**Kick-off: mobile lifting platform**

System integrators ask us for a mobile lifting platform: a small, battery-driven, driverless vehicle that carries a load between stations and raises it to bench height. Each one is fitted to a single customer's site. The integrator brings the deck, host computer, scanners and covers, and must be able to fix them anywhere along the frame without drilling or welding. We plan 50 a year, built to order, as a middle-priced product.

What it has to do:

- Carry 100 kg including the deck, with the load's centre up to 50 mm off the middle both lengthwise and across.
- Seat the deck no higher than 600 mm when down, and lift it by at least 420 mm within two minutes. The height must hold without power. Decks bolt on with M8.
- Stay within 760 mm long and 650 mm wide over everything that swings, and turn on the spot in a 900 mm circle.
- Weigh no more than 40 kg without the deck, so that two people can lift it.
- Reach 6 km/h on the level. Fully laden, start at 0.4 m/s² up a 4% ramp; ramps are up to 10 m long.
- Stop within 2 m from full speed on a level floor if power fails, yet let a person push it with a flat battery.
- Run on 24 V for 45 minutes of driving while the host draws 4 A. The battery changes without tools.
- Talk to the host over CAN, and keep the host supplied through an emergency stop. The integrator's own stop devices join ours, and one power switch that fails closed must not defeat the stop.
- Work on smooth, dry indoor floors at 5 to 40 °C, IP20.
- Let a technician change any powered unit on site with hand tools.

Processes and suppliers are open.

**Design reasoning**

## What the ramp and the load ask

I budget 31 kg for the base. A tally of pieces comes nearer 33, so I calculate with 133 kg laden.

- Ramp start: 133 × (0.4 + 0.39) = 105 N, plus about 30 N of rolling, is 135 N.
- Steady climb: 52 + 30 = 82 N.
- Worst lifting corner, with supports 330 × 407 apart: 245 + 981 × 50/660 + 981 × 50/814 = 380 N.

## Finding room for everything

| Choice | Taken | Alternative | Why it loses |
|---|---|---|---|
| Frame | slotted profiles | welded tube | needs a jig, and drilling for every added bracket |
| Drive | hub motors outside the walls | inline gear motors, about 150 long | leave 227 − 150 = 77 mm beside the centre line; the control box needs 145 |
| Suspension | upright slide | trailing arm, 100 long, pivoted at axle height | 77 N of drive at the floor shifts the wheel load by 77 × 77.5/100 = 60 N, half of it |
| Lift | four two-stage columns | single-stage columns | 600 − 30 floor gap − 109 motor and bearing − 27 mount − 420 stroke leaves 14 mm for nut and guides |
| | | scissor with 600 arms | at 11.5° it needs 981/tan 11.5° = 4.8 kN, and fills the space above the frame |

Two side walls, 22.5 × 180 and 600 long, stand 500 apart over their outsides. Two cross rails and a centre rail, all 45 × 45, join them. The drive wheels sit at mid-length, so the vehicle turns about its middle. Castors stand under the cross rails' ends. The box hangs left of the centre rail and the battery right.

## A wheel that is its own motor

The wheel is 155 across, so the ramp start asks 135/2 × 0.0775 = 5.2 N m each. The gearless outer-rotor motor gives 6 N m at 10 A and 3 N m lasting. At 240 rpm it runs 7 km/h. The steady climb asks 3.2 N m, slightly over the lasting torque, which is why ramp length matters.

The tyre's middle lies between a 6005 and a 6002 bearing on a fixed hollow axle. A spring-applied 9 N m brake closes without current. A latching lever releases it for pushing.

## Keeping the wheels on the floor

Each drive slides on two miniature rails 136 apart, so drive torque leaves the wheel load alone. Travel is 10 mm either way. The foot of a 4% ramp uses 0.04 × 307/2 = 6 mm.

The spring has 81,500 × 2⁴/(8 × 12³ × 21) = 4.5 N/mm. Pressed by 18 mm it gives 81 N, and about 38 N of drive weight makes 119 N a wheel. At friction 0.7 the pair grips with 167 N. A wheel 10 mm down in a dip grips with only (119 − 45) × 0.7 = 52 N. With the load off centre to one side, the ramp start asks up to 135/2 + 135 × 38/547 = 77 N of it.

Two jammed nuts therefore add up to 20 mm of preload. They are set 1 mm down for each 3 kg always aboard. At the top setting the wheels would push with 418 N and lift an empty base, so the setting follows the standing load only.

## Lifting 474 mm from a short column

One motor drives two screws in series. A Tr9x2 spindle raises the middle tube. A hexagon on its tip turns a hollow Tr16x2 spindle, which raises the inner tube. One turn lifts 4 mm, so 80 rpm gives 5.3 mm/s and the full stroke takes 89 s.

At friction 0.2 the worst corner asks 380 × (4 × 0.29 + 7.5 × 0.25) = 1.2 N m, against 1.5 N m rated. The steeper lead angle is 4.5°, below the friction angle of about 6° at 0.1, so the screws hold without a brake.

Ribs in the two larger tubes stop the nuts from turning. At the bottom the lower nut meets the coupling; at the top the upper nut meets a collar on the hollow spindle. Each pushes on its own screw, so a stall loads no bearing.

## Stopping, supplying and wiring

Two force-guided relays in series cut the wheel supply; their second poles cut brakes and lifts. Each stop channel holds one relay, and the integrator's loop runs in series. Mirror contacts show a welded one before reset. Control and host supply branch off ahead of the relays.

Wheel leads pass through a channel in the stator carrier and the axle's 10 mm bore to a socket. From its plug a 9 mm cable hangs in a slack loop that follows the travel. Each column has one plug at its foot. Clips under the carriers hold the long runs.

Bought: stators, magnets, brakes, gear motors, bearings, guide rails, castors, rubber mounts, enclosure, battery with dock, wheel drivers, relays and connectors.

## Making 50 a year

Nearly everything is cut from bar, profile or sheet. Tooling is kept for the tyre and the drawn sections.

| Pieces | Material | Process, and what it asks |
|---|---|---|
| Walls, rails, column clamps | 6063-T6 | sawn profile; walls milled in one set-up, with 1 mm seats that line up clamps and guide rails |
| Column tubes | 6063-T6 | cold-drawn, used as drawn, so running fits have 0.3 play |
| Hub shell, cap, cover, stator carrier, drive housing, bushes, plugs | 6061-T6 | turned; shell, cap, stator carrier and bushes have their related seats cut in one chucking |
| Flange plate, rail bases, lead cap | 6061-T6 | milled |
| Axle, brake hub | C45 | turned, milled |
| Rotor ring | S235 | turned from tube |
| Tyre | natural rubber | moulded on the shell |
| Magnet comb | PA12 | powder printed |
| Spindle | S235 | rolled thread |
| Hollow spindle | brass C360 | thread cut on tube drawn with its hexagon bore; 288 mm is too long to broach |
| Screw nuts | acetal | turned |
| Tube guides | PA6 | turned, slotted |
| Couplings, drivers, collars | 11SMnPb30 | turned |
| Carriers | S235 | laser, bent |
| Mounting plate | 5052-H32 | laser, tapped |

## Building and changing units

The rails go between the walls first. Clamps and side buffers follow. Each drive then rises into its open arch as one unit, with rails and spring strut on. Castors, columns, carriers, box and battery complete it.

In service, with the vehicle propped up, a drive drops out once its plug and four base screws are off and its strut is unscrewed from the bridge. With the deck off, a column lifts out after its plug and two screws.

## Against the brief

| Target | Result | Verdict |
|---|---|---|
| 100 kg, 50 mm off centre | 380 N a column, 1.2 of 1.5 N m; up to 43 kg on a castor on a flat floor, and 74 of its 80 if only two bear, but 81 in a hard stop | columns met; castors missed, and must change as below |
| Seat ≤ 600, lift ≥ 420, ≤ 2 min | 533, 474, 89 s | met |
| Height holds unpowered | 4.5° against 6° | to be tested under vibration |
| 760 × 650, 900 circle | 690 × 582 and 802, castors swung | met |
| ≤ 40 kg | 31 to 33 kg, estimated | to be weighed |
| 6 km/h | 7 km/h | met |
| 0.4 m/s² up 4% | up to 77 N asked of one wheel; its motor gives 77, its grip 83 | not shown: the motor has nothing in hand on an even ramp, so its maker must clear more than 10 A, of which the driver gives up to 20, before the test; with a wheel 10 mm down the nuts must also be set down 8 mm, for 24 kg always aboard, and a lighter deck needs ballast |
| 10 m ramps | 3.2 N m a wheel, 3.6 on one with the load to its side, against 3 lasting | heating to be tested |
| Stop in 2 m | 1.95²/(2 × 167/133) = 1.5 m, plus the brake's closing time | to be tested |
| Push with flat battery | two hand levers | met |
| 45 min | 240 Wh at 96 W for the host, 36 W for the brakes and about 100 W for drives and control: 62 min | to be tested |
| CAN; integrator's stops; host supply through a stop | CAN socket that also carries the stop loop; own 5 A fuse ahead of the relays | met |
| Stop survives one welded contact | second relay in series | met by layout; fault test due |
| Fixing without drilling; M8 deck | slots along the frame; four M8 studs | met |
| Tool-free battery, site service | latched dock; hand tools | met |
| IP20, 5 to 40 °C | vents of 7 mm at most | IP20 met; heat to be tested |
| Middle price | | not costed |

Weak spots, which stay open:

- The raised deck can sway about 4 mm each way: 0.3/70 × 574 + 0.3/62 × 305. Tubes at the end of their tolerance have 0.4 play, which makes it 5. Integrators must tell us whether their stations take that.
- A hard stop with the load raised may tip it. The controller is to hold 0.3 m/s there, but its firmware isn't in the model yet. The integrator must give the height of the load's centre, so that tipping can be worked out; then this must be tested.
- All four swivel castors are unsprung. The drive wheels take 24 of the 133 kg and leave 109. If only two diagonal castors bear, with their 30 mm of trail turned the worse way, an off-centre load puts (109 × 307.5 + 100 × 50)/555 = 69 kg on one. The 45 N that a drive wheel loses in a dip can bring this to 74. Castors rated 60 kg would be 14 over, so these have polyurethane tyres and are rated 80 kg at 7 km/h. That leaves 6 kg in hand at steady speed. A stop at 167/133 = 1.26 m/s² throws at least 100 × 1.26 × 533/(555 × 9.81) = 12 kg forward, which makes 69 + 12 = 81 even without the dip. Stronger castors, or a rocker that keeps all four on the floor, must be drawn before release.
- The only stop button is at the rear. The integrator must add others before the vehicle runs on site.

design.py (build123d, millimetres) builds the pieces and their assembly, and ends with product, the parts list, where each made piece names the folder of its shop programs. Its other words: bodies: what moves as one, the first standing still; joins: how the copies of a body hold; joints: a tree, each at 0 in the pose drawn; holds_by: the pair that keeps a setting, or hand, or load; stops: copies that meet at the end of a range; couples: gears, screws, belts and cables; rolls: how it runs on the floor; springs: their two ends; cables: drawn only; order: each copy with the way it comes from, and how far; show: about six seconds of the product at work; comes_out: pulls right out; along: threaded on before the wire is fixed; carries: the load of its use; yearly: how many are made in a year; spec: the ratings, loads, sizes and flows of such a product; drives: what moves each axis; tools: tool points with their payload. Part 1 of 4:

FILE: design.py
"""Mobile lifting platform: two sprung hub motors, four castors and four two-stage lift columns on a frame of slotted profiles.

The front is at -x, the left side at -y. The right side is the left one turned half round about z.
Turned pieces are listed as (diameter, z) or (diameter, z, chamfer), outside and inside, with z rising.
"""
import math

from build123d import *


# ---- Fits
PRESS, WIDE_PRESS = 0.06, 0.09  # interference of made pieces, to 30 across and above
SEAT = 0.01  # interference or play of a bearing ring on steel
COVER_SEAT, CAP_SEAT = 0.025, 0.02  # interference of the wheel bearings' outer rings, which turn under their load in aluminium that runs 40 K warm
SLIP = 0.05  # play of pilots and of bonded seats
BOND = 0.2  # room for adhesive in drawn tubes
PUSH = 0.1  # play of seats that a pin or a flat holds
TUBE_SEAT, SLIDE = 0.2, 0.3  # play of seats and of running fits on tubes that are used as drawn, and hold 0.1 either way
LEAD_IN = 0.5
EDGE_BREAK = 0.3  # on cut edges that a hand meets
CLEAR = {2.5: 2.9, 3: 3.4, 4: 4.5, 5: 5.5, 6: 6.6, 8: 9}  # clearance holes
PITCH = {2.5: 0.45, 3: 0.5, 4: 0.7, 5: 0.8, 6: 1, 8: 1.25}  # coarse threads
CAP_HEAD = {2.5: (4.5, 2), 3: (5.5, 2.5), 4: (7, 3), 5: (8.5, 4), 6: (10, 5), 8: (13, 6)}  # ISO 4762: head, key
BUTTON_HEAD = {3: (5.7, 2), 4: (7.6, 2.5), 6: (10.5, 4), 8: (14, 5)}  # ISO 7380: head, key
SUNK_HEAD, HEAD_SUNK = 2.24, 0.2  # ISO 10642: head over thread; how far it lies under a face that bears

# ---- Frame: profiles of the 45 series, slot 10
GRID = 45
SLOT_MOUTH, SLOT_LIP, SLOT_WIDE, SLOT_SIDE, SLOT_DEEP, SLOT_FLOOR = 10, 4.5, 20, 8, 13.5, 9
RAIL_CORE, RAIL_VOID, RAIL_VOID_AT, RAIL_EDGE = 8.5, 7, 16.5, 3
FRAME_L, FRAME_W, FLOOR_GAP = 600, 500, 30
WALL_T, WALL_H, WALL_EDGE, WALL_CORNER = GRID / 2, 4 * GRID, 1.5, 40
SKIRT_L = 400  # the wall's lower half, between the castors
EDGE_GROOVE, GROOVE_LIP_R = (8, 6), 0.5  # a hand lifts the frame by these lips
WALL_VOID, WALL_VOID_SKIN = (4.2, 16), 2.4
WALL_TOP = FLOOR_GAP + WALL_H
INNER_SLOTS = [FLOOR_GAP + GRID * (k + 0.5) for k in range(4)]
OUTER_SLOTS = [FLOOR_GAP + GRID * k for k in (1, 2, 3)]
SEAT_DEEP, SEAT_R = 1, 4  # seats in the wall's inner face line up the column clamps and the guide rails
RAIL_Z = INNER_SLOTS[2]
RAIL_UNDER = RAIL_Z - GRID / 2
INNER_Y = FRAME_W / 2 - WALL_T
CROSS_X, CROSS_L, CENTRE_L = (FRAME_L - GRID) / 2, 2 * INNER_Y, FRAME_L - 2 * GRID
CONNECTOR_END, BARREL_D, BARREL_FROM, BARREL_TO, ANCHOR_D, ANCHOR_FLAT = 15, 14, -21, 9, 8, 3  # quick connector for slot 10
CONNECTOR_Y = INNER_Y - CONNECTOR_END
BARREL_HOLE = BARREL_D + 0.25
GUSSET_LEG, GUSSET_T, GUSSET_CHEEK, GUSSET_H, GUSSET_SCREW, GUSSET_FLUTES = 40, 5, 4, 42, 22, 4
GUSSET_TAB, GUSSET_TAB_AT = (5, 1.8, 9.7), 35  # the tabs lie in the slots
CORNER_LEGS, CORNER_NECK, CORNER_WING, CORNER_BACK, CORNER_SCREW = (33, 14), 9.7, 14, 7, 22  # inside corner connector for slot 10
BUFFER_D, BUFFER_H, BUFFER_PLATE, BUFFER_STUD, PLATFORM_STUD = 30, 20, 2, 12, 20
SIDE_BUFFERS = [(-255, OUTER_SLOTS[2]), (255, OUTER_SLOTS[2]), (-180, OUTER_SLOTS[0]), (180, OUTER_SLOTS[0])]
BUFFER_CAP_OUT = [(BUFFER_D - 0.5, 0, LEAD_IN), (BUFFER_D - 0.5, BUFFER_STUD, 1)]
BUFFER_CAP_IN = [(8, 0), (8, BUFFER_STUD)]

# ---- Castors
CASTOR_Y, CASTOR_D, CASTOR_W, CASTOR_H, CASTOR_TRAIL = 185, 75, 25, 100, 30
CASTOR_HEAD, CASTOR_CUP, CASTOR_SHEET, CASTOR_KING, CASTOR_HUB, CASTOR_AXLE, CASTOR_STEM = 44, 5, 2.5, 14, 29, 8, 32
CASTOR_RIB, CASTOR_RIB_UP = (18, 1), (-6, 22)  # wide and high; its upper end from the axle
SPACER_H = RAIL_UNDER - CASTOR_H
SPACER_OUT = [(CASTOR_HEAD, 0, LEAD_IN), (CASTOR_HEAD, SPACER_H, LEAD_IN)]
SPACER_IN = [(8.5, 0), (8.5, SPACER_H)]

# ---- Hub motor. z runs outward from the wall's outer face, y is up.
WHEEL_D, HUB_D, HUB_FROM, HUB_TO, HUB_EDGE, TYRE_TO, TYRE_EDGE = 155, 128, 6, 40, 1, 41, 4
TYRE_KEYS, TYRE_KEY_W, TYRE_KEY_D = (22, 32), 4, 125  # grooves in the rim that the rubber fills
AXLE_Z = WHEEL_D / 2
WEB_FROM, WEB_TO, CAP_D, CAP_TO, CAP_BOSS = 30, 35, 92, 37.5, 40
CAP_SCREWS, CAP_SCREW_R, CAP_SCREW_TURN = 6, 25, 10
COVER_SCREWS, COVER_SCREW_R, COVER_FROM, COVER_FACE, COVER_SPIGOT = 6, 61, 3, 7, 9
POLES, MAGNET_T, MAGNET_ARC, MAGNET_FROM, MAGNET_TO = 32, 2.5, 10, 10, 27
RING_D, RING_BORE, RING_FROM, RING_TO = 116, 110, 9.5, 27.5
COMB_D, COMB_BORE, COMB_TOOTH = 109.6, 105.6, (0.9, 10)  # spaces the magnets
TEETH, AIR_GAP, STATOR_BORE, YOKE_D, TOOTH_W, SHOE_W, SHOE_T = 36, 0.5, 70, 79, 4.2, 7.2, 1.4
STATOR_D = RING_BORE - 2 * MAGNET_T - 2 * AIR_GAP
STATOR_FROM, STATOR_TO, COIL_W, COIL_END = 11, 26, 6.8, 3
INNER_BEARING, INNER_BEARING_AT = (25, 47, 12), -10  # 6005
OUTER_BEARING, OUTER_BEARING_AT = (15, 32, 9), 23  # 6002
INNER_BEARING_TO, OUTER_BEARING_TO = INNER_BEARING_AT + INNER_BEARING[2], OUTER_BEARING_AT + OUTER_BEARING[2]
CLIP_T, CLIP_SLOT, CLIP_LUG, CLIP_HOLE, AXLE_CLIP_GROOVE = 1.2, 1.3, 4.4, 2, 23.9  # DIN 471 and 472
CARRIER_SEAT, CARRIER_FROM, CARRIER_HUB = 22, 13, 22
KEY_B, KEY_L, KEY_SHAFT, KEY_HUB = 4, 8, 2.5, 1.8  # DIN 6885
KEY_AT = CARRIER_FROM + KEY_L / 2
AXLE_D, AXLE_FROM, AXLE_BORE, AXLE_SCREW_R, AXLE_THREAD = 30, -49, 10, 10, 11
LEAD_HOLE, CHANNEL_DEEP = 8, 5.6  # the leads lie in a channel of the carrier, under the sensor board, and enter the axle there
LEAD_HOLE_AT, AXLE_BORE_TO = CARRIER_FROM + CHANNEL_DEEP / 2, 19.5
BRAKE_D, BRAKE_TO, BRAKE_BORE, BRAKE_SCREW_R, BRAKE_LEAD_Y = 72, -14.5, 45, 28, 23
DISC_D, DISC_FROM, DISC_T, DISC_GAP = 60, -20, 3, 0.15  # the brake's disc floats on the hub's hexagon; its maker sets the gap
LEVER_RING, LEVER_AT, LEVER_T, LEVER_W, LEVER_R, LEVER_PLAY = (64, 69), -37.5, 3, 10, 64, 0.2  # the brake's hand release turns a ball ramp inside it
LEVER_TURN, LEVER_SWING = 77, 30  # from x, with the brake at work; on to where it latches open
BRAKE_HEX, BRAKE_HUB_FROM, BRAKE_FLANGE, BRAKE_HUB_SCREW_R, COVER_BOSS = 38, -21.5, -13.5, 28.5, 66
TRACK_D, TRACK_BORE, TRACK_T = 50, 42, 3  # the encoder's magnet ring: 36 pole pairs of 4
BOARD_T, SENSOR_R, SENSOR_ARC, SENSOR_SCREW_R, SENSOR_SCREW_ARC, SENSOR_WASHER = 1.6, (16, 34.5), 78, 30.5, 66, 0.5
SENSOR_TURN, SENSOR_NOTCH = 90, 26  # the board lies over the channel, and the phase leads pass its notch
SENSOR_PAD_R, SENSOR_PAD_ARC, HALL_PAD_R, HALL_PAD_ARC, RELIEF_W, RELIEF_DEEP = 18.5, 31, 30, (-46, -22), 6, 3
SHELL_THREAD, COVER_THREAD, CARRIER_THREAD = 9, 8, 7  # depths of the blind threads

SHELL_OUT = [(HUB_D, HUB_FROM, LEAD_IN), (HUB_D, HUB_TO, HUB_EDGE)]
TYRE_IN = [SHELL_OUT[0], (HUB_D, HUB_TO - HUB_EDGE), (HUB_D - 2 * HUB_EDGE, HUB_TO), (HUB_D - 2 * HUB_EDGE, TYRE_TO)]
SHELL_IN = [(RING_D + SLIP, HUB_FROM, 0.3), (RING_D + SLIP, RING_TO), (RING_BORE + 1, RING_TO), (RING_BORE + 1, WEB_FROM), (CAP_BOSS, WEB_FROM, 0.3),
            (CAP_BOSS, WEB_TO, LEAD_IN), (CAP_D + 4, WEB_TO), (108, HUB_TO - 2), (113, HUB_TO - 2), (117, HUB_TO)]
CAP_OUT = [(CAP_BOSS - SLIP, OUTER_BEARING_AT, LEAD_IN), (CAP_BOSS - SLIP, WEB_TO), (CAP_D, WEB_TO), (CAP_D, CAP_TO - 1.5), (CAP_D - 10, CAP_TO)]
CAP_IN = [(OUTER_BEARING[1] - CAP_SEAT, OUTER_BEARING_AT, LEAD_IN), (OUTER_BEARING[1] - CAP_SEAT, OUTER_BEARING_TO), (27, OUTER_BEARING_TO), (27, 34), (0, 34)]
COVER_OUT = [(COVER_BOSS, INNER_BEARING_AT, LEAD_IN), (COVER_BOSS, COVER_FROM), (HUB_D + 4, COVER_FROM, 0.3), (HUB_D + 4, HUB_FROM), (RING_D, HUB_FROM), (RING_D, COVER_SPIGOT, 0.3)]
COVER_IN = [(INNER_BEARING[1] - COVER_SEAT, INNER_BEARING_AT, LEAD_IN), (INNER_BEARING[1] - COVER_SEAT, INNER_BEARING_TO), (42, INNER_BEARING_TO), (42, HUB_FROM),
            (TRACK_D + SLIP, HUB_FROM), (TRACK_D + SLIP, COVER_FACE), (RING_BORE, COVER_FACE), (RING_BORE, COVER_SPIGOT)]
RING_OUT = [(RING_D - SLIP, RING_FROM, LEAD_IN), (RING_D - SLIP, RING_TO, LEAD_IN)]
RING_IN = [(RING_BORE, RING_FROM, 0.3), (RING_BORE, RING_TO)]
CARRIER_OUT = [(STATOR_BORE + WIDE_PRESS, CARRIER_FROM, LEAD_IN), (STATOR_BORE + WIDE_PRESS, STATOR_TO), (74, STATOR_TO), (74, STATOR_TO + 2)]
CARRIER_IN = [(CARRIER_SEAT, CARRIER_FROM, LEAD_IN), (CARRIER_SEAT, CARRIER_HUB), (52, CARRIER_HUB), (52, STATOR_TO + 2, LEAD_IN)]
# The bearings' inner rings stand still under the load, and slide on the axle.
AXLE_OUT = [(AXLE_D - SLIP, AXLE_FROM, LEAD_IN), (AXLE_D - SLIP, INNER_BEARING_AT), (INNER_BEARING[0] - SEAT, INNER_BEARING_AT), (INNER_BEARING[0] - SEAT, CARRIER_FROM, LEAD_IN),
            (CARRIER_SEAT + PRESS, CARRIER_FROM), (CARRIER_SEAT + PRESS, CARRIER_HUB, LEAD_IN), (19, CARRIER_HUB), (19, OUTER_BEARING_AT - 0.3),
            (OUTER_BEARING[0] - SEAT, OUTER_BEARING_AT - 0.3), (OUTER_BEARING[0] - SEAT, 32.5, LEAD_IN)]
AXLE_IN = [(AXLE_BORE, AXLE_FROM), (AXLE_BORE, AXLE_BORE_TO), (0, AXLE_BORE_TO + 3)]
BRAKE_HUB_OUT = [(42, BRAKE_HUB_FROM, 1), (42, BRAKE_FLANGE), (BRAKE_D, BRAKE_FLANGE, 0.3), (BRAKE_D, INNER_BEARING_AT + 2, 0.3)]
BRAKE_HUB_IN = [(AXLE_D + 2, BRAKE_HUB_FROM), (AXLE_D + 2, INNER_BEARING_AT - 1), (42, INNER_BEARING_AT - 1), (42, INNER_BEARING_AT),
                (COVER_BOSS + SLIP, INNER_BEARING_AT), (COVER_BOSS + SLIP, INNER_BEARING_AT + 2, 0.3)]

# ---- Suspension, in the hub motor's coordinates. The drive slides upright on two rails, so that neither drive nor brake changes the wheel's load.
TRAVEL, SPRING_X, SPRING_DEPTH = 20, -45, 8
ARCH_R, WINDOW_W, WINDOW_R = 42, 18, 4.5
ARCH_Z, WINDOW_TOP = AXLE_Z + TRAVEL / 2, OUTER_SLOTS[2] + SLOT_MOUTH / 2
FLANGE_FROM, FLANGE_TO, FLANGE_L, FLANGE_H, FLANGE_R = -57, -42, 166, 74, 8
TRACK_X, TRACK_Y = 68, OUTER_SLOTS[0] - AXLE_Z  # middle of each rail
GUIDE_RAIL, GUIDE_WAIST, GUIDE_PITCH, GUIDE_THREAD = (70, 12, 8), 10, 25, 6  # miniature profile rail 12, tapped M4 from below
CARRIAGE, CARRIAGE_BLOCK, CARRIAGE_GAP, CARRIAGE_GRID, CARRIAGE_THREAD = (45.4, 27, 13), 32.4, 3, 20, 3.5  # its long carriage
BASE_Y, BASE_SCREW_Y, BASE_SHOULDER = (-9, 31), 23, 1  # the rail's base, across from the rail's middle
BASE_T = SEAT_DEEP - WALL_T - FLANGE_TO - CARRIAGE[2]  # under the rail
LUG_W, LUG_H, LUG_SUNK, LUG_TO, LUG_HOLE, LUG_THREAD = 14, 12, 3, -0.5, 6, 12
LUGS = [(SPRING_X, -20), (-SPRING_X, 0)]  # one under the spring, one under the bump stop
LUG_FROM, LUG_POCKET, LUG_POCKET_R = FLANGE_TO - LUG_SUNK, (LUG_W + 7, LUG_H + PUSH), 3.5
CAP_BOX, CAP_BOX_Y, CAP_BOX_R, CAP_POCKET_R, CAP_WALL, CAP_ROOF = (40, 22), (-24, 35), 4, 4.5, 3, 8  # the lead cap
CAP_POCKET = (CAP_BOX[0] - 2 * CAP_WALL, -14.5, CAP_BOX_Y[1] - CAP_ROOF, CAP_BOX[1] - 2)  # wide, from, to, deep
LEAD_CAP_SCREWS = [(-14, -19.5), (14, -19.5)]
SOCKET_FLANGE, SOCKET_NOSE, SOCKET_BODY, DRIVE_PLUG_L = 3, (15, 11), 16, 34  # the drive's hybrid connector
SOCKET_HOLE, SOCKET_SCREWS = SOCKET_BODY + 0.25, [(-13, 0), (13, 0)]  # it is wired outside the cap, pushed in without turning, and held by its flange
# The spring strut is drawn at its height above the floor, as set for the bare base: with the drive's own weight it loads the wheel with 120 N.
# Two jammed nuts add 4.5 N a millimetre, up to 210 N: they are set down by 1 for each 3 kg that the vehicle always carries.
BRIDGE_L, BRIDGE_NOSE, BRIDGE_H, BRIDGE_FRONT, BRIDGE_BACK, BRIDGE_SCREW = 44, 9.6, 13, 0.5, 11.2, 15
BRIDGE_UNDER = OUTER_SLOTS[2] - BRIDGE_H / 2
SPRING_D, SPRING_WIRE, SPRING_COILS, SPRING_FREE = 14, 2, 21, 104
SPRING_NUT_D, SPRING_NUT_H, SPRING_NUT_HOLES, TOMMY_HOLE = 15, 4, 6, (2, 2)  # a pin turns the nuts through the window
PRELOAD_THREAD, PRELOAD_PITCH, PRELOAD_RANGE = 8, 1, 20
SPRING_FROM, SPRING_TO = AXLE_Z + LUGS[0][1] + LUG_H / 2, BRIDGE_UNDER - 1 - 2 * SPRING_NUT_H
SLEEVE_D, STRUT_D, STRUT_THREAD, STUD_L, STUD_NECK = 9, 5, 4, 11, (2.9, 1.5)
STOP_D, STOP_BORE, STOP_H, BUMP_D, BUMP_H, BUMP_STEM = 9, 4.6, 4, 14, 15, (6.4, 10)  # droop stop and bump stop
DROOP_AT, BUMP_AT = SPRING_FROM - LUG_H - TRAVEL / 2, AXLE_Z + LUGS[1][1] + LUG_H / 2 + BUMP_H + TRAVEL / 2
SHOULDER_X = LUGS[1][0] + BUMP_D / 2 + WINDOW_R  # the bump stop meets a shoulder of the arch, in the web between two slots
STRUT_L = 40  # the shoulder screw's shoulder
SLEEVE_FROM, PRELOAD_FROM = DROOP_AT - STOP_H + STRUT_L, SPRING_TO - PRELOAD_RANGE - PRELOAD_PITCH
SLEEVE_TO = PRELOAD_FROM - 2 * PRELOAD_PITCH
SLEEVE_OUT = [(SLEEVE_D, SLEEVE_FROM, LEAD_IN), (SLEEVE_D, SLEEVE_TO), (PRELOAD_THREAD, SLEEVE_TO + LEAD_IN), (PRELOAD_THREAD, BRIDGE_UNDER, LEAD_IN), (STRUT_THREAD, BRIDGE_UNDER),
              (STRUT_THREAD, BRIDGE_UNDER + STUD_L, LEAD_IN)]
SPRING_NUT_OUT = [(SPRING_NUT_D, 0, 0.3), (SPRING_NUT_D, SPRING_NUT_H, 0.3)]
SPRING_NUT_IN = [(PRELOAD_THREAD, 0), (PRELOAD_THREAD, SPRING_NUT_H)]

# ---- Lift columns, drawn at their height above the floor; y points into the vehicle
COLUMN_X, CLAMP_L, CLAMP_BORE, CLAMP_ACCESS, CLAMP_FLOOR = 165, 50, 36, 14.5, 2.5
COLUMN_Y = INNER_Y + SEAT_DEEP - CLAMP_L / 2
TENON, TENON_H, TENON_R = GRID - 1, SEAT_DEEP + 0.2, SEAT_R + 0.5  # the clamp's milled end
CLAMP_Z = (INNER_SLOTS[0], INNER_SLOTS[3])
OUTER_D, MIDDLE_D, INNER_D, TUBE_WALL, INNER_WALL = 33, 29, 25, 1, 2
OUTER_TOP, MIDDLE_TOP, INNER_TOP, GUIDE_RIM, GUIDE_L = 446, 478, 506, 2.5, 12
OUTER_BORE, MIDDLE_BORE = OUTER_D - 2 * TUBE_WALL, MIDDLE_D - 2 * TUBE_WALL
RIB_W, RIB_H, RIB_GROOVE, RIB_ROOM = 3, 0.7, 3.4, 0.25
LIFTED_TIP = 1020
TIP = INNER_TOP + BUFFER_H + PLATFORM_STUD
STROKE = (LIFTED_TIP - TIP) / 2  # of each stage
COLUMN_FOOT, CORD_HOLE, CORD_Z, LIFT_PLUG_TO = FLOOR_GAP + 3, 9.5, FLOOR_GAP + 8.5, 40  # the motor's plug passes cup, tube and housing
COLLAR_D, COLLAR_H, KEY_HOLE = 47, 10, 8  # the foot cup's collar takes two screws
LOCK_Z, LOCK_TURN = FLOOR_GAP + GRID + COLLAR_H / 2, 45  # the lock screw's tip is a peg in tube and housing; the set screw beside it clamps the tube
MOTOR_D, MOTOR_FROM, MOTOR_FACE, GEARBOX_L, MOTOR_SCREW_R, MOTOR_HEX, MOTOR_PILOT = 26, 34, 113, 30, 8.5, 6, 10
MOTOR_CAP, MOTOR_SOCKET = (24, 13), 6  # its end cap holds the Hall sensors and the socket
MOTOR_PLATE = MOTOR_FACE + 3
THRUST_BEARING, THRUST_AT = (12, 24, 6), 122  # 6901
THRUST_TO, HOUSING_CLIP_GROOVE = THRUST_AT + THRUST_BEARING[2], 25.2
SNAP_D, SNAP_WIRE, SNAP_GAP, SNAP_GROOVE_R, SNAP_STUB = 12, 1, 3, 0.6, 2.5  # DIN 7993 A12 under the bearing
LEAD, SPINDLE_D, SPINDLE_FROM, HOLLOW_D = 2, 9, 128, 16  # Tr9x2 and Tr16x2, greased for life
SPINDLE_ROD, HOLLOW_ROOT = SPINDLE_D - LEAD / 2, HOLLOW_D - LEAD - 0.5  # the first is rolled on its pitch diameter; the second is cut
HOLLOW_HEX, HOLLOW_MOUTH = 9.5, 11.5  # the hollow spindle's tube is drawn with its hexagon bore; both mouths are countersunk
PIN_D, PIN_L, PIN_Z, COLLAR_PIN_L = 2.5, 12, 133, 20
LOWER_NUT_AT, MIDDLE_FROM, STAGE_BEARING, STAGE_BEARING_AT = 139, 149, (12, 21, 5), 160  # thrust ball bearing F12-21M
STAGE_BEARING_TO, HOUSING_TO = STAGE_BEARING_AT + STAGE_BEARING[2], LOWER_NUT_AT - 1
HOME_SWITCH, HOME_POCKET, HOME_GROOVE, HOME_NOTCH_Z = (4, 1.5, 3), (4.2, 1.8, 6), (3, 1.2), 47  # a Hall switch in the housing's rim, and its lead
HOME_MAGNET, HOME_MAGNET_HOLE, HOME_MAGNET_R = (3, 2), (2.9, 2.2), 12.3  # in the lower nut
HOLLOW_FROM, UPPER_NUT_AT, INNER_FROM = 170, 179, 187
LOWER_THREAD_TO, UPPER_NUT_TO = LOWER_NUT_AT + 2 * SPINDLE_D, UPPER_NUT_AT + 2 * HOLLOW_D
# At each end of the stroke a nut meets a collar on its own spindle, so that a stalled motor loads no bearing.
STOP_COLLAR_AT, STOP_COLLAR_D, STOP_COLLAR_H = UPPER_NUT_TO + STROKE, 20.4, 10
HOLLOW_TO = STOP_COLLAR_AT + STOP_COLLAR_H
TONGUE_T, TONGUE_L, DRIVER_HEX, DRIVER_HEX_L, DRIVER_PIN_L = 3.5, 6, HOLLOW_HEX - SLIDE, 12, 8  # the driver sits on a tongue beyond the nut's travel
DRIVER_FROM, DRIVER_SLOT = HOLLOW_FROM + STROKE + 2, (TONGUE_T + PUSH, TONGUE_L + 0.2)
SPINDLE_TO, DRIVER_HEX_FROM = DRIVER_FROM + TONGUE_L, DRIVER_FROM + TONGUE_L + 2
COUPLING_FROM, FOOT_FROM, FOOT_D, FOOT_FLANGE = THRUST_AT - SNAP_STUB, LOWER_THREAD_TO + 0.5, 18, STAGE_BEARING_TO + 1.5
# A pull on the column goes from the inner tube's thread through both nuts: by the foot's flange into the lip of the bearing cage, and by its pins into the lower nut.
CAGE_BORE, CAGE_LIP_AT, CAGE_TO = STAGE_BEARING[1] + 0.2, FOOT_FLANGE + 0.2, HOLLOW_FROM
LOCK_PIN_D, PEG_D, CAGE_PIN_L, FOOT_PIN_L = 2, 3, 8, 4  # spring pins
CAGE_PIN, FOOT_PIN = (MIDDLE_D / 2 - 0.1 - CAGE_PIN_L, MIDDLE_FROM + 4.5), (FOOT_D / 2 - FOOT_PIN_L, HOLLOW_FROM + 4.5)  # radius of the inner end, z
CAGE_PIN_TURNS, FOOT_PIN_TURNS, CAGE_PIN_FLOOR = (45, 135, 225, 315), (0, 180), CAGE_PIN[0] - 0.2
INNER_SEAT, INNER_SEAT_L, NUT_PITCH, NUT_NECK = 22, 26, 1, (20.6, 2)  # the inner tube is reamed for the plug, and tapped M22 x 1 for the upper nut
PLUG_RIM, PLUG_L = 2, 18
PLATFORM_NUT_AF, PLATFORM_NUT_H = 18, 7

BUSH_OUT = [(CLAMP_BORE + WIDE_PRESS, WALL_TOP - 17, LEAD_IN), (CLAMP_BORE + WIDE_PRESS, WALL_TOP), (40, WALL_TOP), (40, WALL_TOP + 4, 1)]
BUSH_IN = [(OUTER_D + TUBE_SEAT, WALL_TOP - 17), (OUTER_D + TUBE_SEAT, WALL_TOP + 4, LEAD_IN)]
CUP_OUT = [(CLAMP_BORE + WIDE_PRESS, FLOOR_GAP, LEAD_IN), (CLAMP_BORE + WIDE_PRESS, FLOOR_GAP + GRID), (COLLAR_D, FLOOR_GAP + GRID), (COLLAR_D, FLOOR_GAP + GRID + COLLAR_H, 1)]
CUP_IN = [(22, FLOOR_GAP), (22, COLUMN_FOOT), (OUTER_D + TUBE_SEAT, COLUMN_FOOT), (OUTER_D + TUBE_SEAT, FLOOR_GAP + GRID + COLLAR_H, LEAD_IN)]
HOUSING_OUT = [(OUTER_BORE - TUBE_SEAT, COLUMN_FOOT, 0.3), (OUTER_BORE - TUBE_SEAT, HOUSING_TO, LEAD_IN)]
HOUSING_IN = [(MOTOR_D + 0.3, COLUMN_FOOT, LEAD_IN), (MOTOR_D + 0.3, MOTOR_FACE), (MOTOR_PILOT, MOTOR_FACE), (MOTOR_PILOT, MOTOR_PLATE), (22, MOTOR_PLATE), (22, THRUST_AT),
              (THRUST_BEARING[1], THRUST_AT), (THRUST_BEARING[1], HOUSING_TO, LEAD_IN)]
COUPLING_OUT = [(THRUST_BEARING[0] + SEAT, COUPLING_FROM, LEAD_IN), (THRUST_BEARING[0] + SEAT, THRUST_TO), (14, THRUST_TO), (14, LOWER_NUT_AT, LEAD_IN)]
COUPLING_IN = [(MOTOR_HEX, COUPLING_FROM), (MOTOR_HEX, SPINDLE_FROM), (SPINDLE_ROD + PUSH, SPINDLE_FROM), (SPINDLE_ROD + PUSH, LOWER_NUT_AT, 0.3)]
STOP_COLLAR_OUT = [(STOP_COLLAR_D, STOP_COLLAR_AT, 0.3), (STOP_COLLAR_D, HOLLOW_TO, LEAD_IN)]
STOP_COLLAR_IN = [(HOLLOW_D + PUSH, STOP_COLLAR_AT, 0.3), (HOLLOW_D + PUSH, HOLLOW_TO)]
LOWER_NUT_OUT = [(OUTER_BORE - SLIDE, LOWER_NUT_AT, LEAD_IN), (OUTER_BORE - SLIDE, MIDDLE_FROM), (CAGE_BORE - SLIP, MIDDLE_FROM), (CAGE_BORE - SLIP, STAGE_BEARING_AT, 0.3)]
LOWER_NUT_IN = [(SPINDLE_D, LOWER_NUT_AT), (SPINDLE_D, LOWER_THREAD_TO), (STAGE_BEARING[0] + PUSH, LOWER_THREAD_TO), (STAGE_BEARING[0] + PUSH, STAGE_BEARING_AT)]
CAGE_OUT = [(MIDDLE_BORE - TUBE_SEAT, MIDDLE_FROM, 0.3), (MIDDLE_BORE - TUBE_SEAT, CAGE_TO, LEAD_IN)]
CAGE_IN = [(CAGE_BORE, MIDDLE_FROM, LEAD_IN), (CAGE_BORE, CAGE_LIP_AT), (FOOT_D + 0.2, CAGE_LIP_AT), (FOOT_D + 0.2, CAGE_TO)]
FOOT_OUT = [(STAGE_BEARING[0] - SEAT, FOOT_FROM, 0.3), (STAGE_BEARING[0] - SEAT, STAGE_BEARING_TO), (STAGE_BEARING[1] - 0.2, STAGE_BEARING_TO), (STAGE_BEARING[1] - 0.2, FOOT_FLANGE),
            (FOOT_D, FOOT_FLANGE), (FOOT_D, UPPER_NUT_AT - 1, 0.3)]
FOOT_IN = [(SPINDLE_D + 0.4, FOOT_FROM), (SPINDLE_D + 0.4, HOLLOW_FROM), (HOLLOW_ROOT + PUSH, HOLLOW_FROM), (HOLLOW_ROOT + PUSH, UPPER_NUT_AT - 1, 0.3)]
HOLLOW_OUT = [(HOLLOW_ROOT, HOLLOW_FROM, 0.3), (HOLLOW_ROOT, UPPER_NUT_AT), (HOLLOW_D, UPPER_NUT_AT), (HOLLOW_D, HOLLOW_TO, LEAD_IN)]
DRIVER_OUT = [(SPINDLE_D, DRIVER_FROM, 0.3), (SPINDLE_D, DRIVER_HEX_FROM), (10.4, DRIVER_HEX_FROM), (10.4, DRIVER_HEX_FROM + DRIVER_HEX_L, 1)]
UPPER_NUT_OUT = [(MIDDLE_BORE - SLIDE, UPPER_NUT_AT, LEAD_IN), (MIDDLE_BORE - SLIDE, INNER_FROM), (INNER_SEAT, INNER_FROM), (INNER_SEAT, UPPER_NUT_TO, 0.7)]
UPPER_NUT_IN = [(HOLLOW_D, UPPER_NUT_AT), (HOLLOW_D, UPPER_NUT_TO)]
PLUG_OUT = [(INNER_SEAT + PRESS, INNER_TOP - PLUG_L, LEAD_IN), (INNER_SEAT + PRESS, INNER_TOP - PLUG_RIM), (INNER_D, INNER_TOP - PLUG_RIM), (INNER_D, INNER_TOP, 0.3)]
PLUG_IN = [(8, INNER_TOP - PLUG_L), (8, INNER_TOP)]
PLATFORM_NUT_OUT = [(PLATFORM_NUT_AF, 0), (21, 0.9), (21, PLATFORM_NUT_H - 0.9), (PLATFORM_NUT_AF, PLATFORM_NUT_H)]
PLATFORM_NUT_IN = [(8, 0), (8, PLATFORM_NUT_H)]

# ---- Control box, a stock enclosure that its supplier drills and slots to order; about the middle of its underside
BOX_L, BOX_W, BOX_H, BOX_WALL, BOX_R, BOX_DRAFT, BOX_EDGE, LID_T, LID_EDGE = 320, 145, 115, 3, 8, 1, 4, 5, 3
BOX_AT = (78, -(GRID + BOX_W) / 2, 93)
BOX_RIM = BOX_H - LID_T
LID_SCREW_EDGE, LID_BOSS_D, LID_THREAD, LID_RECESS = 9.5, 16, 10, (9.5, 1)
LID_SCREWS = [(sx * (BOX_L / 2 - LID_SCREW_EDGE), sy * (BOX_W / 2 - LID_SCREW_EDGE)) for sx in (-1, 1) for sy in (-1, 1)]
CARRIER_X, CARRIER_W, CARRIER_T, CARRIER_BEND, CARRIER_SCREW_Y, CARRIER_EDGE = (-15, 105), 70, 5, 5, 40, 12
P_CLIP_W, P_CLIP_T, P_CLIP_REACH, P_CLIPS, CLIP_WASHER = 10, 1.2, 8, (10, 10, 14, 5), 1.6  # nylon P-clips under the carriers
BOX_SCREWS = [(x - BOX_AT[0], s * CARRIER_SCREW_Y) for x in CARRIER_X for s in (-1, 1)]
PLATE_T, PLATE_X, PLATE_W, PLATE_R, STANDOFF_H = 6, (-142, 98), 132, 8, 8
PLATE_Z = BOX_WALL + STANDOFF_H
PLATE_TOP = PLATE_Z + PLATE_T
DRIVER_SIZE, DRIVER_TAB, DRIVERS = (66, 52, 26), 39, [(-98, -32), (-98, 32)]
DRIVER_SCREWS = [(x + s * DRIVER_TAB, y) for x, y in DRIVERS for s in (-1, 1)]
BOARD_L, BOARD_W, BOARD_X, BOARD_EDGE = 96, 124, -2, 5
BOARD_HOLES = [(sx * (BOARD_L / 2 - BOARD_EDGE), sy * (BOARD_W / 2 - BOARD_EDGE)) for sx in (-1, 1) for sy in (-1, 1)]
BOARD_Z = PLATE_TOP + STANDOFF_H
BOARD_PLUGS = {"lift 1": (34, -47), "lift 2": (34, -31), "lift 3": (34, -15), "lift 4": (34, 1), "precharge": (40, 17), "safe loop": (40, 31), "supply": (40, 45),
               "host": (-7, 24), "stop": (24, 56), "relay 1": (-10, 56), "relay 2": (7, 56), "beeper": (-10, -56),
               "left driver": (-42, -30), "right driver": (-42, 30), "left brake": (-28, -56), "right brake": (-28, 56)}
GEAR_X, GEAR_TAB, GEAR_H, FUSE_Y, RELAY_Y, BUS_Y = 68, 22, 25, -48, (-16, 16), 48  # fuse, relays and bus block
RELAY_PINS = {"wheels": 12, "safe loop": 4, "mirror": -4, "coil": -12}  # each pair of a relay's terminals, along x
BUS_PINS = {"battery": 12, "drivers": 4, "outlet": -4, "board": -12}  # each pair of the bus block's terminals, along x
FUSE_PINS = {"battery": (9, 0), "wheels": (-9, 8), "board": (-9, 0), "outlet": (-9, -8)}
GEAR_SCREWS = [(GEAR_X + GEAR_TAB, y) for y in (FUSE_Y, *RELAY_Y, BUS_Y)]
BIG_GLANDS = [(113, -16), (113, 16), (113, 48)]  # M16 x 1.5: left wheel, right wheel, battery
SMALL_GLANDS = [(141, -15), (141, -45), (141, 45), (141, 15), (113, -48)]  # M12 x 1.5: columns 1 to 4, beeper
PANEL_Z, OUTLET_Y, HOST_Y, STOP_Y, PANEL_HOLE = 90, -42, -12, 32, 16.25  # in the rear wall, over the cross rail: the host's supply, its bus and the stop button
VENTS, VENT_X, VENT_PITCH, VENT_D, VENT_Z = 10, -88, 11, 7, 95  # high on the side that faces the centre rail
FLOOR_VENT, FLOOR_VENTS, FLOOR_VENT_Y = (44, 4), 4, 28  # between the carriers
LIP_H, LIP_PLAY, LIP_CORNER, LIP_INSIDE = 2.5, 0.6, 25, (BOX_L - 16, BOX_W - 16, 32)

# ---- Battery, stop button and beeper
BATTERY_Y, BATTERY_W, BATTERY_UNDER, BATTERY_H, BATTERY_R = 64, 78, 73, 110, 8
BATTERY_X = (-228, -187, 56, 132)  # head, case, foot
BATTERY_SEAM, BATTERY_FLUTE, FLUTE_PITCH, FOOT_SCREW = (1.2, 0.8), (9, 1.2), 35, (6, 2, 7)  # wide and deep; the foot's screw wells also from the seam
KEY_CAP, KEY_CAP_AT, KEY_CAP_STRAP = (26, 4), 19, (19, 8, 2.5)
HANDLE_W, HANDLE_OUT, HANDLE_ROOT, HANDLE_ROOT_AT = 20, 22, (70, 22), 33  # the handle's two roots flare into the head
DOCK_X, DOCK_W, DOCK_T, BATTERY_SCREW_Y = (-150, 140), 60, 8, 20  # the pack lifts off its dock once its key is turned
DOCK_PEGS, DOCK_PEG, DOCK_CONTACTS_X, DOCK_CONTACTS = (-120, 45), (14, 14), 110, (20, 30, 10)
DOCK_UNDER = BATTERY_UNDER - DOCK_T
BATTERY_SCREWS = [(x, BATTERY_Y + s * BATTERY_SCREW_Y) for x in CARRIER_X for s in (-1, 1)]
BUTTON_D, BUTTON_THREAD, BUTTON_COLLAR, BUTTON_RING, BUTTON_GROUND = 16, 9.5, (20, 5), (20, 4), (40, 0.5)  # a 16 mm panel button, 35 inside the frame's end
STOP_HEAD, STOP_STEM, STOP_RISE, STOP_TRAVEL = (30, 14), 13, 27, 4
STOP_DEEP, STOP_CASE, STOP_TAB, STOP_TAB_GRID = 20, 14.5, (2.8, 0.5, 6), 7  # its contacts are in the body, and pass the hole with it
BEEPER_X, BEEPER_Y, BEEPER_TOP, BEEPER_D, BEEPER_H, BEEPER_SHEET = -210, -198, 199, 30, 36, 2
BEEPER_THREAD = 10
BEEPER_DROP, BEEPER_WALL = BEEPER_TOP - CLAMP_Z[1], BEEPER_SHEET / 2 - INNER_Y - BEEPER_Y
BEEPER_LINE = [(BEEPER_WALL, -BEEPER_DROP - 10), (BEEPER_WALL, BEEPER_SHEET / 2), (0, BEEPER_SHEET / 2)]  # middle of the bracket's sheet

LOW = (Align.CENTER, Align.CENTER, Align.MIN)
HIGH = (Align.CENTER, Align.CENTER, Align.MAX)


# ======== Shared outlines


def polar(r, degrees):
    return (r * math.cos(math.radians(degrees)), r * math.sin(math.radians(degrees)))


def bolt_circle(r, count, start=0):
    return [polar(r, start + 360 * k / count) for k in range(count)]


AXLE_SCREWS = bolt_circle(AXLE_SCREW_R, 4, 45)
CAP_HOLES = bolt_circle(CAP_SCREW_R, CAP_SCREWS, CAP_SCREW_TURN)
COVER_HOLES = bolt_circle(COVER_SCREW_R, COVER_SCREWS)
BRAKE_HUB_HOLES = bolt_circle(BRAKE_HUB_SCREW_R, 3, 90)
BRAKE_HOLES = bolt_circle(BRAKE_SCREW_R, 2)
SENSOR_HOLES = [polar(SENSOR_SCREW_R, s * SENSOR_SCREW_ARC) for s in (-1, 1)]
CARRIER_THREADS = [polar(SENSOR_SCREW_R, SENSOR_TURN + s * SENSOR_SCREW_ARC) for s in (-1, 1)]
CARRIAGE_GRID_HOLES = [(sx * CARRIAGE_GRID / 2, sy * CARRIAGE_GRID / 2) for sx in (-1, 1) for sy in (-1, 1)]
CARRIAGE_HOLES = [(s * TRACK_X + x, TRACK_Y + y) for s in (-1, 1) for x, y in CARRIAGE_GRID_HOLES]
GUIDE_HOLES = [(k * GUIDE_PITCH, 0) for k in (-1, 0, 1)]
BASE_HOLES = [(s * GRID / 2, BASE_SCREW_Y) for s in (-1, 1)]
MOTOR_HOLES = bolt_circle(MOTOR_SCREW_R, 2, 90)
WALL_SEATS = [seat for s in (-1, 1) for seat in (  # middle, width, lower and upper end; each runs out at one edge of the wall
    (s * COLUMN_X, TENON + SLIP, FLOOR_GAP - 2 * SEAT_R, CLAMP_Z[0] + (TENON + SLIP) / 2), (s * COLUMN_X, TENON + SLIP, CLAMP_Z[1] - (TENON + SLIP) / 2, WALL_TOP + 2 * SEAT_R),
    (s * (TRACK_X + sum(BASE_Y) / 2), BASE_Y[1] - BASE_Y[0] + SLIP, FLOOR_GAP - 2 * SEAT_R, OUTER_SLOTS[0] + GUIDE_RAIL[0] / 2 + SEAT_R))]


def contour(rows, inside=False):
    """(radius, z) points of a turned outside or inside, with the chamfers worked in."""
    points = [(row[0] / 2, row[1]) for row in rows]
    into = 1 if inside else -1
    around = [(points[0][0] + into, points[0][1]), *points, (points[-1][0] + into, points[-1][1])]
    out = []
    for k, row in enumerate(rows):
        r, z = points[k]
        if len(row) < 3:
            out.append((r, z))
            continue
        for other in (around[k], around[k + 2]):
            share = row[2] / math.dist(other, (r, z))
            out.append((r + (other[0] - r) * share, z + (other[1] - z) * share))
    return out


def half_section(outside, inside=()):
    """The sketch that a turned piece is revolved from."""
    outer, inner = contour(outside), contour(inside, True) if inside else []
    if not inner:
        inner = [(0, outer[0][1]), (0, outer[-1][1])]
    elif inner[-1][0] == 0:
        inner.append((0, outer[-1][1]))
    with BuildSketch(Plane.XZ) as section:
        Polygon(*outer, *reversed(inner), align=None)
    return section.sketch


def slot_outline():
    """A T-slot, from its mouth at y = 0 into +y."""
    half = [(SLOT_MOUTH / 2 + 1, 0), (SLOT_MOUTH / 2, 1), (SLOT_MOUTH / 2, SLOT_LIP), (SLOT_WIDE / 2, SLOT_LIP), (SLOT_WIDE / 2, SLOT_SIDE), (SLOT_FLOOR / 2, SLOT_DEEP)]
    return [*half, *[(-x, y) for x, y in reversed(half)]]


def rail_section(plane=Plane.XY):
    with BuildSketch(plane) as section:
        RectangleRounded(GRID, GRID, RAIL_EDGE)
        with PolarLocations(0, 4):
            Polygon(*[(x, y - GRID / 2) for x, y in slot_outline()], align=None, mode=Mode.SUBTRACT)
        with GridLocations(2 * RAIL_VOID_AT, 2 * RAIL_VOID_AT, 2, 2):
            RectangleRounded(RAIL_VOID, RAIL_VOID, 1.5, mode=Mode.SUBTRACT)
        Circle(RAIL_CORE / 2, mode=Mode.SUBTRACT)
    return section.sketch


def wall_section(plane=Plane.XY):
    """The wall's profile: its outer face on x = 0, at its height above the floor."""
    with BuildSketch(plane) as section:
        with Locations((WALL_T / 2, FLOOR_GAP + WALL_H / 2)):
            RectangleRounded(WALL_T, WALL_H, WALL_EDGE)
        for face, turn, heights in ((0, -90, OUTER_SLOTS), (WALL_T, 90, INNER_SLOTS)):
            with Locations(*[Location((face, z, 0), (0, 0, turn)) for z in heights]):
                Polygon(*slot_outline(), align=None, mode=Mode.SUBTRACT)
                with Locations((0, WALL_T - WALL_VOID_SKIN - WALL_VOID[0] / 2)):
                    SlotOverall(WALL_VOID[1], WALL_VOID[0], mode=Mode.SUBTRACT)
        with Locations((WALL_T / 2, FLOOR_GAP), (WALL_T / 2, WALL_TOP)):
            RectangleRounded(EDGE_GROOVE[0], 2 * EDGE_GROOVE[1], 1.5, mode=Mode.SUBTRACT)
        levels = section.vertices().group_by(Axis.Y)
        fillet([corner for k in (0, -1) for corner in levels[k].sort_by(Axis.X)[1:-1]], GROOVE_LIP_R)
    return section.sketch


def wall_outline(plane=Plane.XY):
    """The wall's side view: round upper corners, room for the castors, the brake's arch with the bump stop's shoulder, and the spring's window."""
    window_from = SPRING_X - WINDOW_W / 2
    with BuildSketch(plane) as outline:
        with Locations((0, RAIL_UNDER)):
            Rectangle(FRAME_L, WALL_TOP - RAIL_UNDER, align=(Align.CENTER, Align.MIN))
            Rectangle(SKIRT_L, RAIL_UNDER - FLOOR_GAP, align=(Align.CENTER, Align.MAX))
        fillet(outline.vertices().group_by(Axis.Y)[-1], WALL_CORNER)
        fillet(outline.vertices().group_by(Axis.Y)[1].filter_by_position(Axis.X, -SKIRT_L / 2, SKIRT_L / 2), WINDOW_R)
        with Locations((0, ARCH_Z)):
            Circle(ARCH_R, mode=Mode.SUBTRACT)
        with Locations((window_from, 0)):
            Rectangle(ARCH_R - window_from, ARCH_Z, align=Align.MIN, mode=Mode.SUBTRACT)
            RectangleRounded(WINDOW_W, WINDOW_TOP, WINDOW_R, align=Align.MIN, mode=Mode.SUBTRACT)
        RectangleRounded(SHOULDER_X, BUMP_AT, WINDOW_R, align=Align.MIN, mode=Mode.SUBTRACT)
    return outline.sketch


def ribbed_section(outside, plane=Plane.XY):
    """A column tube, with two ribs inside that keep the next stage from turning."""
    with BuildSketch(plane) as section:
        Circle(outside / 2)
        Circle(outside / 2 - TUBE_WALL, mode=Mode.SUBTRACT)
        with PolarLocations(outside / 2 - TUBE_WALL - RIB_H, 2):
            Rectangle(RIB_H + TUBE_WALL / 2, RIB_W, align=(Align.MIN, Align.CENTER))
    return section.sketch


def groove_floor(bore):
    """How far from the axis the grooves end that pass the ribs of this bore."""
    return bore / 2 - RIB_H - RIB_ROOM


def rib_grooves(floor, z):
    with BuildSketch(Plane.XY.offset(z)) as grooves:
        with PolarLocations(floor, 2):
            Rectangle(OUTER_D / 2, RIB_GROOVE, align=(Align.MIN, Align.CENTER))
    return grooves.sketch


def guide_rows(tube, stage, top, rim_d):
    """Outside and inside of the guide bush between a tube and the stage that runs in it."""
    seat, rim = tube - 2 * TUBE_WALL - BOND, top - GUIDE_RIM
    return [(seat, rim - GUIDE_L, 0.2), (seat, rim), (rim_d, rim), (rim_d, top, LEAD_IN)], [(stage + SLIDE, rim - GUIDE_L), (stage + SLIDE, top, 0.3)]


OUTER_GUIDE = guide_rows(OUTER_D, MIDDLE_D, OUTER_TOP, OUTER_D + 1)
MIDDLE_GUIDE = guide_rows(MIDDLE_D, INNER_D, MIDDLE_TOP, MIDDLE_D)  # its rim passes the outer guide, so that the tubes draw off


def hexagon(flats, plane=Plane.XY):
    with BuildSketch(plane) as section:
        RegularPolygon(flats / 2, 6, major_radius=False)
    return section.sketch


def outside_of(sketch, z):
    """What a cutter takes round an outline."""
    with BuildSketch(Plane.XY.offset(z)) as waste:
        Circle(HUB_D / 2)
        add(sketch, mode=Mode.SUBTRACT)
    return waste.sketch


def thread_relief(neck, z):
    with BuildSketch(Plane.XY.offset(z)) as relief:
        Circle(neck)
        Circle(neck / 2, mode=Mode.SUBTRACT)
    return relief.sketch


def sensor_outline():
    with BuildSketch() as outline:
        Circle(SENSOR_R[1])
        Circle(SENSOR_R[0], mode=Mode.SUBTRACT)
        Polygon((0, 0), polar(HUB_D, -SENSOR_ARC), (HUB_D, 0), polar(HUB_D, SENSOR_ARC), align=None, mode=Mode.INTERSECT)
        with Locations((SENSOR_NOTCH, 0)):
            RectangleRounded(SENSOR_R[1], LEAD_HOLE, 1.5, align=(Align.MIN, Align.CENTER), mode=Mode.SUBTRACT)
    return outline.sketch


def radial(r, z, turn=0):
    """A place on a column's y, or turned from it, looking outward."""
    return Rot(0, 0, turn) * Plane((0, r, z), z_dir=(0, 1, 0)).location

def cord_notch(top=CORD_Z):
    """The way of the motor's plug, open at the foot."""
    with BuildSketch(Plane.XZ) as notch:
        with Locations((0, COLUMN_FOOT)):
            SlotCenterToCenter(2 * (top - COLUMN_FOOT), CORD_HOLE, rotation=90)
    return notch.sketch


def snap_groove(bearing_at):
    with BuildPart() as groove:
        with Locations((0, 0, bearing_at - SNAP_WIRE / 2)):
            Torus((SNAP_D - SNAP_WIRE) / 2 + SNAP_GROOVE_R, SNAP_GROOVE_R)
    return groove.part


def tapped_holes(d, depth, places, plane):
    """Blind threads that go in against the plane's normal, drilled three pitches deeper."""
    core, drilled = d - PITCH[d], depth + 3 * PITCH[d]
    with BuildPart() as hole:
        with BuildSketch(Plane.XZ):
            Polygon((0, -drilled - 0.3 * core), (core / 2, -drilled), (core / 2, -depth), (d / 2, -depth), (d / 2, 0), (0, 0), align=None)
        revolve(axis=Axis.Z)
    return [plane.location * Pos(x, y) * hole.part for x, y in places]


# ======== Frame


def make_side_wall():
    with BuildPart() as wall:
        extrude(wall_section(Plane.YZ), amount=FRAME_L / 2, both=True)
        extrude(wall_outline(Plane.XZ), amount=2 * WALL_T, both=True, mode=Mode.INTERSECT)
        with BuildSketch(Plane.XZ.offset(-WALL_T)):
            for x, width, low, high in WALL_SEATS:
                with Locations((x, low)):
                    RectangleRounded(width, high - low, SEAT_R, align=(Align.CENTER, Align.MIN))
        extrude(amount=SEAT_DEEP, mode=Mode.SUBTRACT)
    return wall.part


def make_cross_rail():
    with BuildPart() as rail:
        extrude(rail_section(Plane.XZ), amount=CROSS_L / 2, both=True)
        with Locations(*[Plane((BARREL_TO + 1, s * CONNECTOR_Y, 0), z_dir=(1, 0, 0)) for s in (-1, 1)]):  # for the quick connectors
            Cylinder(BARREL_HOLE / 2, GRID, align=HIGH, mode=Mode.SUBTRACT)
            Cone(BARREL_HOLE / 2, 0, 0.3 * BARREL_HOLE, align=LOW, mode=Mode.SUBTRACT)
    return rail.part


def make_centre_rail():
    with BuildPart() as rail:
        extrude(rail_section(Plane.YZ), amount=CENTRE_L / 2, both=True)
    return rail.part


def make_column_clamp():
    with BuildPart() as clamp:
        extrude(rail_section(Plane.XZ), amount=CLAMP_L / 2, both=True)
        with Locations(Location((0, 0, GRID / 2), (0, 0, 45))):
            CounterSinkHole(CLAMP_BORE / 2, CLAMP_BORE / 2 + LEAD_IN, counter_sink_angle=90)
        with Locations(Plane((0, CLAMP_FLOOR - CLAMP_L / 2, 0), z_dir=(0, 1, 0))):
            Cylinder(CLAMP_ACCESS / 2, CLAMP_L, align=LOW, mode=Mode.SUBTRACT)
        with BuildSketch(Plane.XZ.offset(CLAMP_L / 2)):
            Rectangle(2 * GRID, 2 * GRID)
            RectangleRounded(TENON, TENON, TENON_R, mode=Mode.SUBTRACT)
        extrude(amount=-TENON_H, mode=Mode.SUBTRACT)
    return clamp.part


def make_clamp_bush():
    with BuildPart() as bush:
        revolve(half_section(BUSH_OUT, BUSH_IN), axis=Axis.Z)
    return bush.part


def make_foot_cup():
    with BuildPart() as cup:
        revolve(half_section(CUP_OUT, CUP_IN), axis=Axis.Z)
        for z, turn, d in ((CORD_Z, 0, CORD_HOLE), (LOCK_Z, LOCK_TURN, 4), (LOCK_Z, -LOCK_TURN, 5)):
            with Locations(radial(0, z, turn)):
                Cylinder(d / 2, COLLAR_D, align=LOW, mode=Mode.SUBTRACT)
        with Locations(radial(0, CLAMP_Z[0])):  # lets a key reach the clamp screw's head
            Hole(KEY_HOLE / 2)
    return cup.part


def make_buffer_cap():
    with BuildPart() as cap:
        revolve(half_section(BUFFER_CAP_OUT, BUFFER_CAP_IN), axis=Axis.Z)
    return cap.part


def make_castor_spacer():
    with BuildPart() as spacer:
        revolve(half_section(SPACER_OUT, SPACER_IN), axis=Axis.Z)
    return spacer.part


CARRIER_LINE = [(BOX_AT[1] - CARRIER_SCREW_Y - CARRIER_EDGE, BOX_AT[2] - CARRIER_T / 2), (-(GRID - CARRIER_T) / 2, BOX_AT[2] - CARRIER_T / 2),
                (-(GRID - CARRIER_T) / 2, RAIL_UNDER - CARRIER_T / 2), ((GRID - CARRIER_T) / 2, RAIL_UNDER - CARRIER_T / 2),
                ((GRID - CARRIER_T) / 2, DOCK_UNDER - CARRIER_T / 2), (BATTERY_Y + BATTERY_SCREW_Y + CARRIER_EDGE, DOCK_UNDER - CARRIER_T / 2)]  # middle of the sheet
CARRIER_HOLES = [hole for s in (-1, 1) for hole in ((BOX_AT[1] + s * CARRIER_SCREW_Y, CLEAR[4]), (BATTERY_Y + s * BATTERY_SCREW_Y, CLEAR[5]))]  # y, diameter
CLIP_THREADS = [(BOX_AT[1], BOX_AT[2] - CARRIER_T), (BATTERY_Y, DOCK_UNDER - CARRIER_T)]  # M4 in each wing: y, underside


def make_carrier():
    """A hat section under the centre rail: the box stands on its left wing, the battery on its right."""
    with BuildPart() as carrier:
        with BuildSketch(Plane.YZ):
            with BuildLine():
                FilletPolyline(*CARRIER_LINE, radius=CARRIER_BEND + CARRIER_T / 2)
            trace(line_width=CARRIER_T)
        extrude(amount=CARRIER_W / 2, both=True)
        for y, d in [(0, CLEAR[8]), *CARRIER_HOLES, *[(y, 4) for y, _ in CLIP_THREADS]]:
            with Locations((0, y, RAIL_UNDER)):
                Hole(d / 2)
    return carrier.part


def make_beeper_bracket():
    """About the beeper's axis, with z = 0 on its top."""
    with BuildPart() as bracket:
        with BuildSketch(Plane.YZ):
            with BuildLine():
                FilletPolyline(*BEEPER_LINE, radius=1.5 * BEEPER_SHEET)
            trace(line_width=BEEPER_SHEET)
        extrude(amount=BEEPER_D / 2, both=True)
        Cylinder(BEEPER_D / 2, BEEPER_SHEET, align=LOW)
        Hole(CLEAR[4] / 2)
        with Locations(Plane((0, BEEPER_LINE[0][0], -BEEPER_DROP), z_dir=(0, 1, 0))):
            Hole(CLEAR[6] / 2)
    return bracket.part


# ======== Hub motor and suspension


def tyre_keys():
    with BuildSketch(*[Plane.XY.offset(z) for z in TYRE_KEYS]) as keys:
        Circle(HUB_D / 2 + 1)
        Circle(TYRE_KEY_D / 2, mode=Mode.SUBTRACT)
    return keys.sketch


def make_hub_shell():
    with BuildPart() as shell:
        revolve(half_section(SHELL_OUT, SHELL_IN), axis=Axis.Z)
        extrude(tyre_keys(), amount=TYRE_KEY_W, mode=Mode.SUBTRACT)
        with Locations(*CAP_HOLES):
            Hole(3 / 2)
        add(tapped_holes(3, SHELL_THREAD, COVER_HOLES, -Plane.XY.offset(HUB_FROM)), mode=Mode.SUBTRACT)
    return shell.part


def make_hub_cap():
    with BuildPart() as cap:
        revolve(half_section(CAP_OUT, CAP_IN), axis=Axis.Z)
        with Locations(*[(x, y, CAP_TO) for x, y in CAP_HOLES]):
            CounterSinkHole(CLEAR[3] / 2, SUNK_HEAD * 3 / 2, counter_sink_angle=90)
    return cap.part


def make_hub_cover():
    with BuildPart() as cover:
        revolve(half_section(COVER_OUT, COVER_IN), axis=Axis.Z)
        with Locations(*[Location((x, y, COVER_FROM), (180, 0, 0)) for x, y in COVER_HOLES]):
            CounterSinkHole(CLEAR[3] / 2, SUNK_HEAD * 3 / 2, counter_sink_angle=90)
        add(tapped_holes(4, COVER_THREAD, BRAKE_HUB_HOLES, Plane((0, 0, INNER_BEARING_AT), x_dir=(-1, 0, 0), z_dir=(0, 0, -1))), mode=Mode.SUBTRACT)
    return cover.part


def make_brake_hub():
    """Carries the brake's disc on its hexagon, and retains the inboard bearing."""
    with BuildPart() as hub:
        revolve(half_section(BRAKE_HUB_OUT, BRAKE_HUB_IN), axis=Axis.Z)
        extrude(outside_of(hexagon(BRAKE_HEX), BRAKE_HUB_FROM), amount=BRAKE_FLANGE - BRAKE_HUB_FROM, mode=Mode.SUBTRACT)
        with Locations(*[Location((x, y, BRAKE_FLANGE), (180, 0, 0)) for x, y in BRAKE_HUB_HOLES]):
            CounterSinkHole(CLEAR[4] / 2, SUNK_HEAD * 4 / 2, counter_sink_angle=90)
    return hub.part


def make_magnet_comb():
    """Lies against the shell's web; the magnets stand on its ring, between its teeth."""
    with BuildPart() as comb:
        with Locations((0, 0, MAGNET_TO)):
            Cylinder(COMB_D / 2, WEB_FROM - MAGNET_TO, align=LOW)
        Hole(COMB_BORE / 2)
        with BuildSketch(Plane.XY.offset(MAGNET_TO)):
            with PolarLocations((COMB_D + COMB_BORE) / 4, POLES, start_angle=(MAGNET_ARC + 360 / POLES) / 2):
                Rectangle((COMB_D - COMB_BORE) / 2 - 0.2, COMB_TOOTH[0])
        extrude(amount=-COMB_TOOTH[1])
    return comb.part


def make_rotor_ring():
    with BuildPart() as ring:
        revolve(half_section(RING_OUT, RING_IN), axis=Axis.Z)
    return ring.part


def make_tyre():
    """Vulcanised on the shell."""
    with BuildPart() as tyre:
        with Locations((0, 0, HUB_FROM)):
            Cylinder(WHEEL_D / 2, TYRE_TO - HUB_FROM, align=LOW)
        fillet(tyre.edges().filter_by(GeomType.CIRCLE), TYRE_EDGE)
        revolve(half_section(TYRE_IN), axis=Axis.Z, mode=Mode.SUBTRACT)
        extrude(tyre_keys(), amount=TYRE_KEY_W)
    return tyre.part


def make_axle():
    with BuildPart() as axle:
        revolve(half_section(AXLE_OUT, AXLE_IN), axis=Axis.Z)
        with BuildSketch(Plane.XY.offset(INNER_BEARING_TO)):  # circlip groove
            Circle(AXLE_D / 2)
            Circle(AXLE_CLIP_GROOVE / 2, mode=Mode.SUBTRACT)
        extrude(amount=CLIP_SLOT, mode=Mode.SUBTRACT)
        with BuildSketch(Plane.XZ.offset(CARRIER_SEAT / 2 - KEY_SHAFT)):  # keyway
            with Locations((0, KEY_AT)):
                SlotOverall(KEY_L, KEY_B, rotation=90)
        extrude(amount=AXLE_D, mode=Mode.SUBTRACT)
        with Locations(Plane((0, 0, LEAD_HOLE_AT), z_dir=(0, 1, 0))):
            Cylinder(LEAD_HOLE / 2, AXLE_D, align=LOW, mode=Mode.SUBTRACT)
        add(tapped_holes(5, AXLE_THREAD, AXLE_SCREWS, -Plane.XY.offset(AXLE_FROM)), mode=Mode.SUBTRACT)
    return axle.part
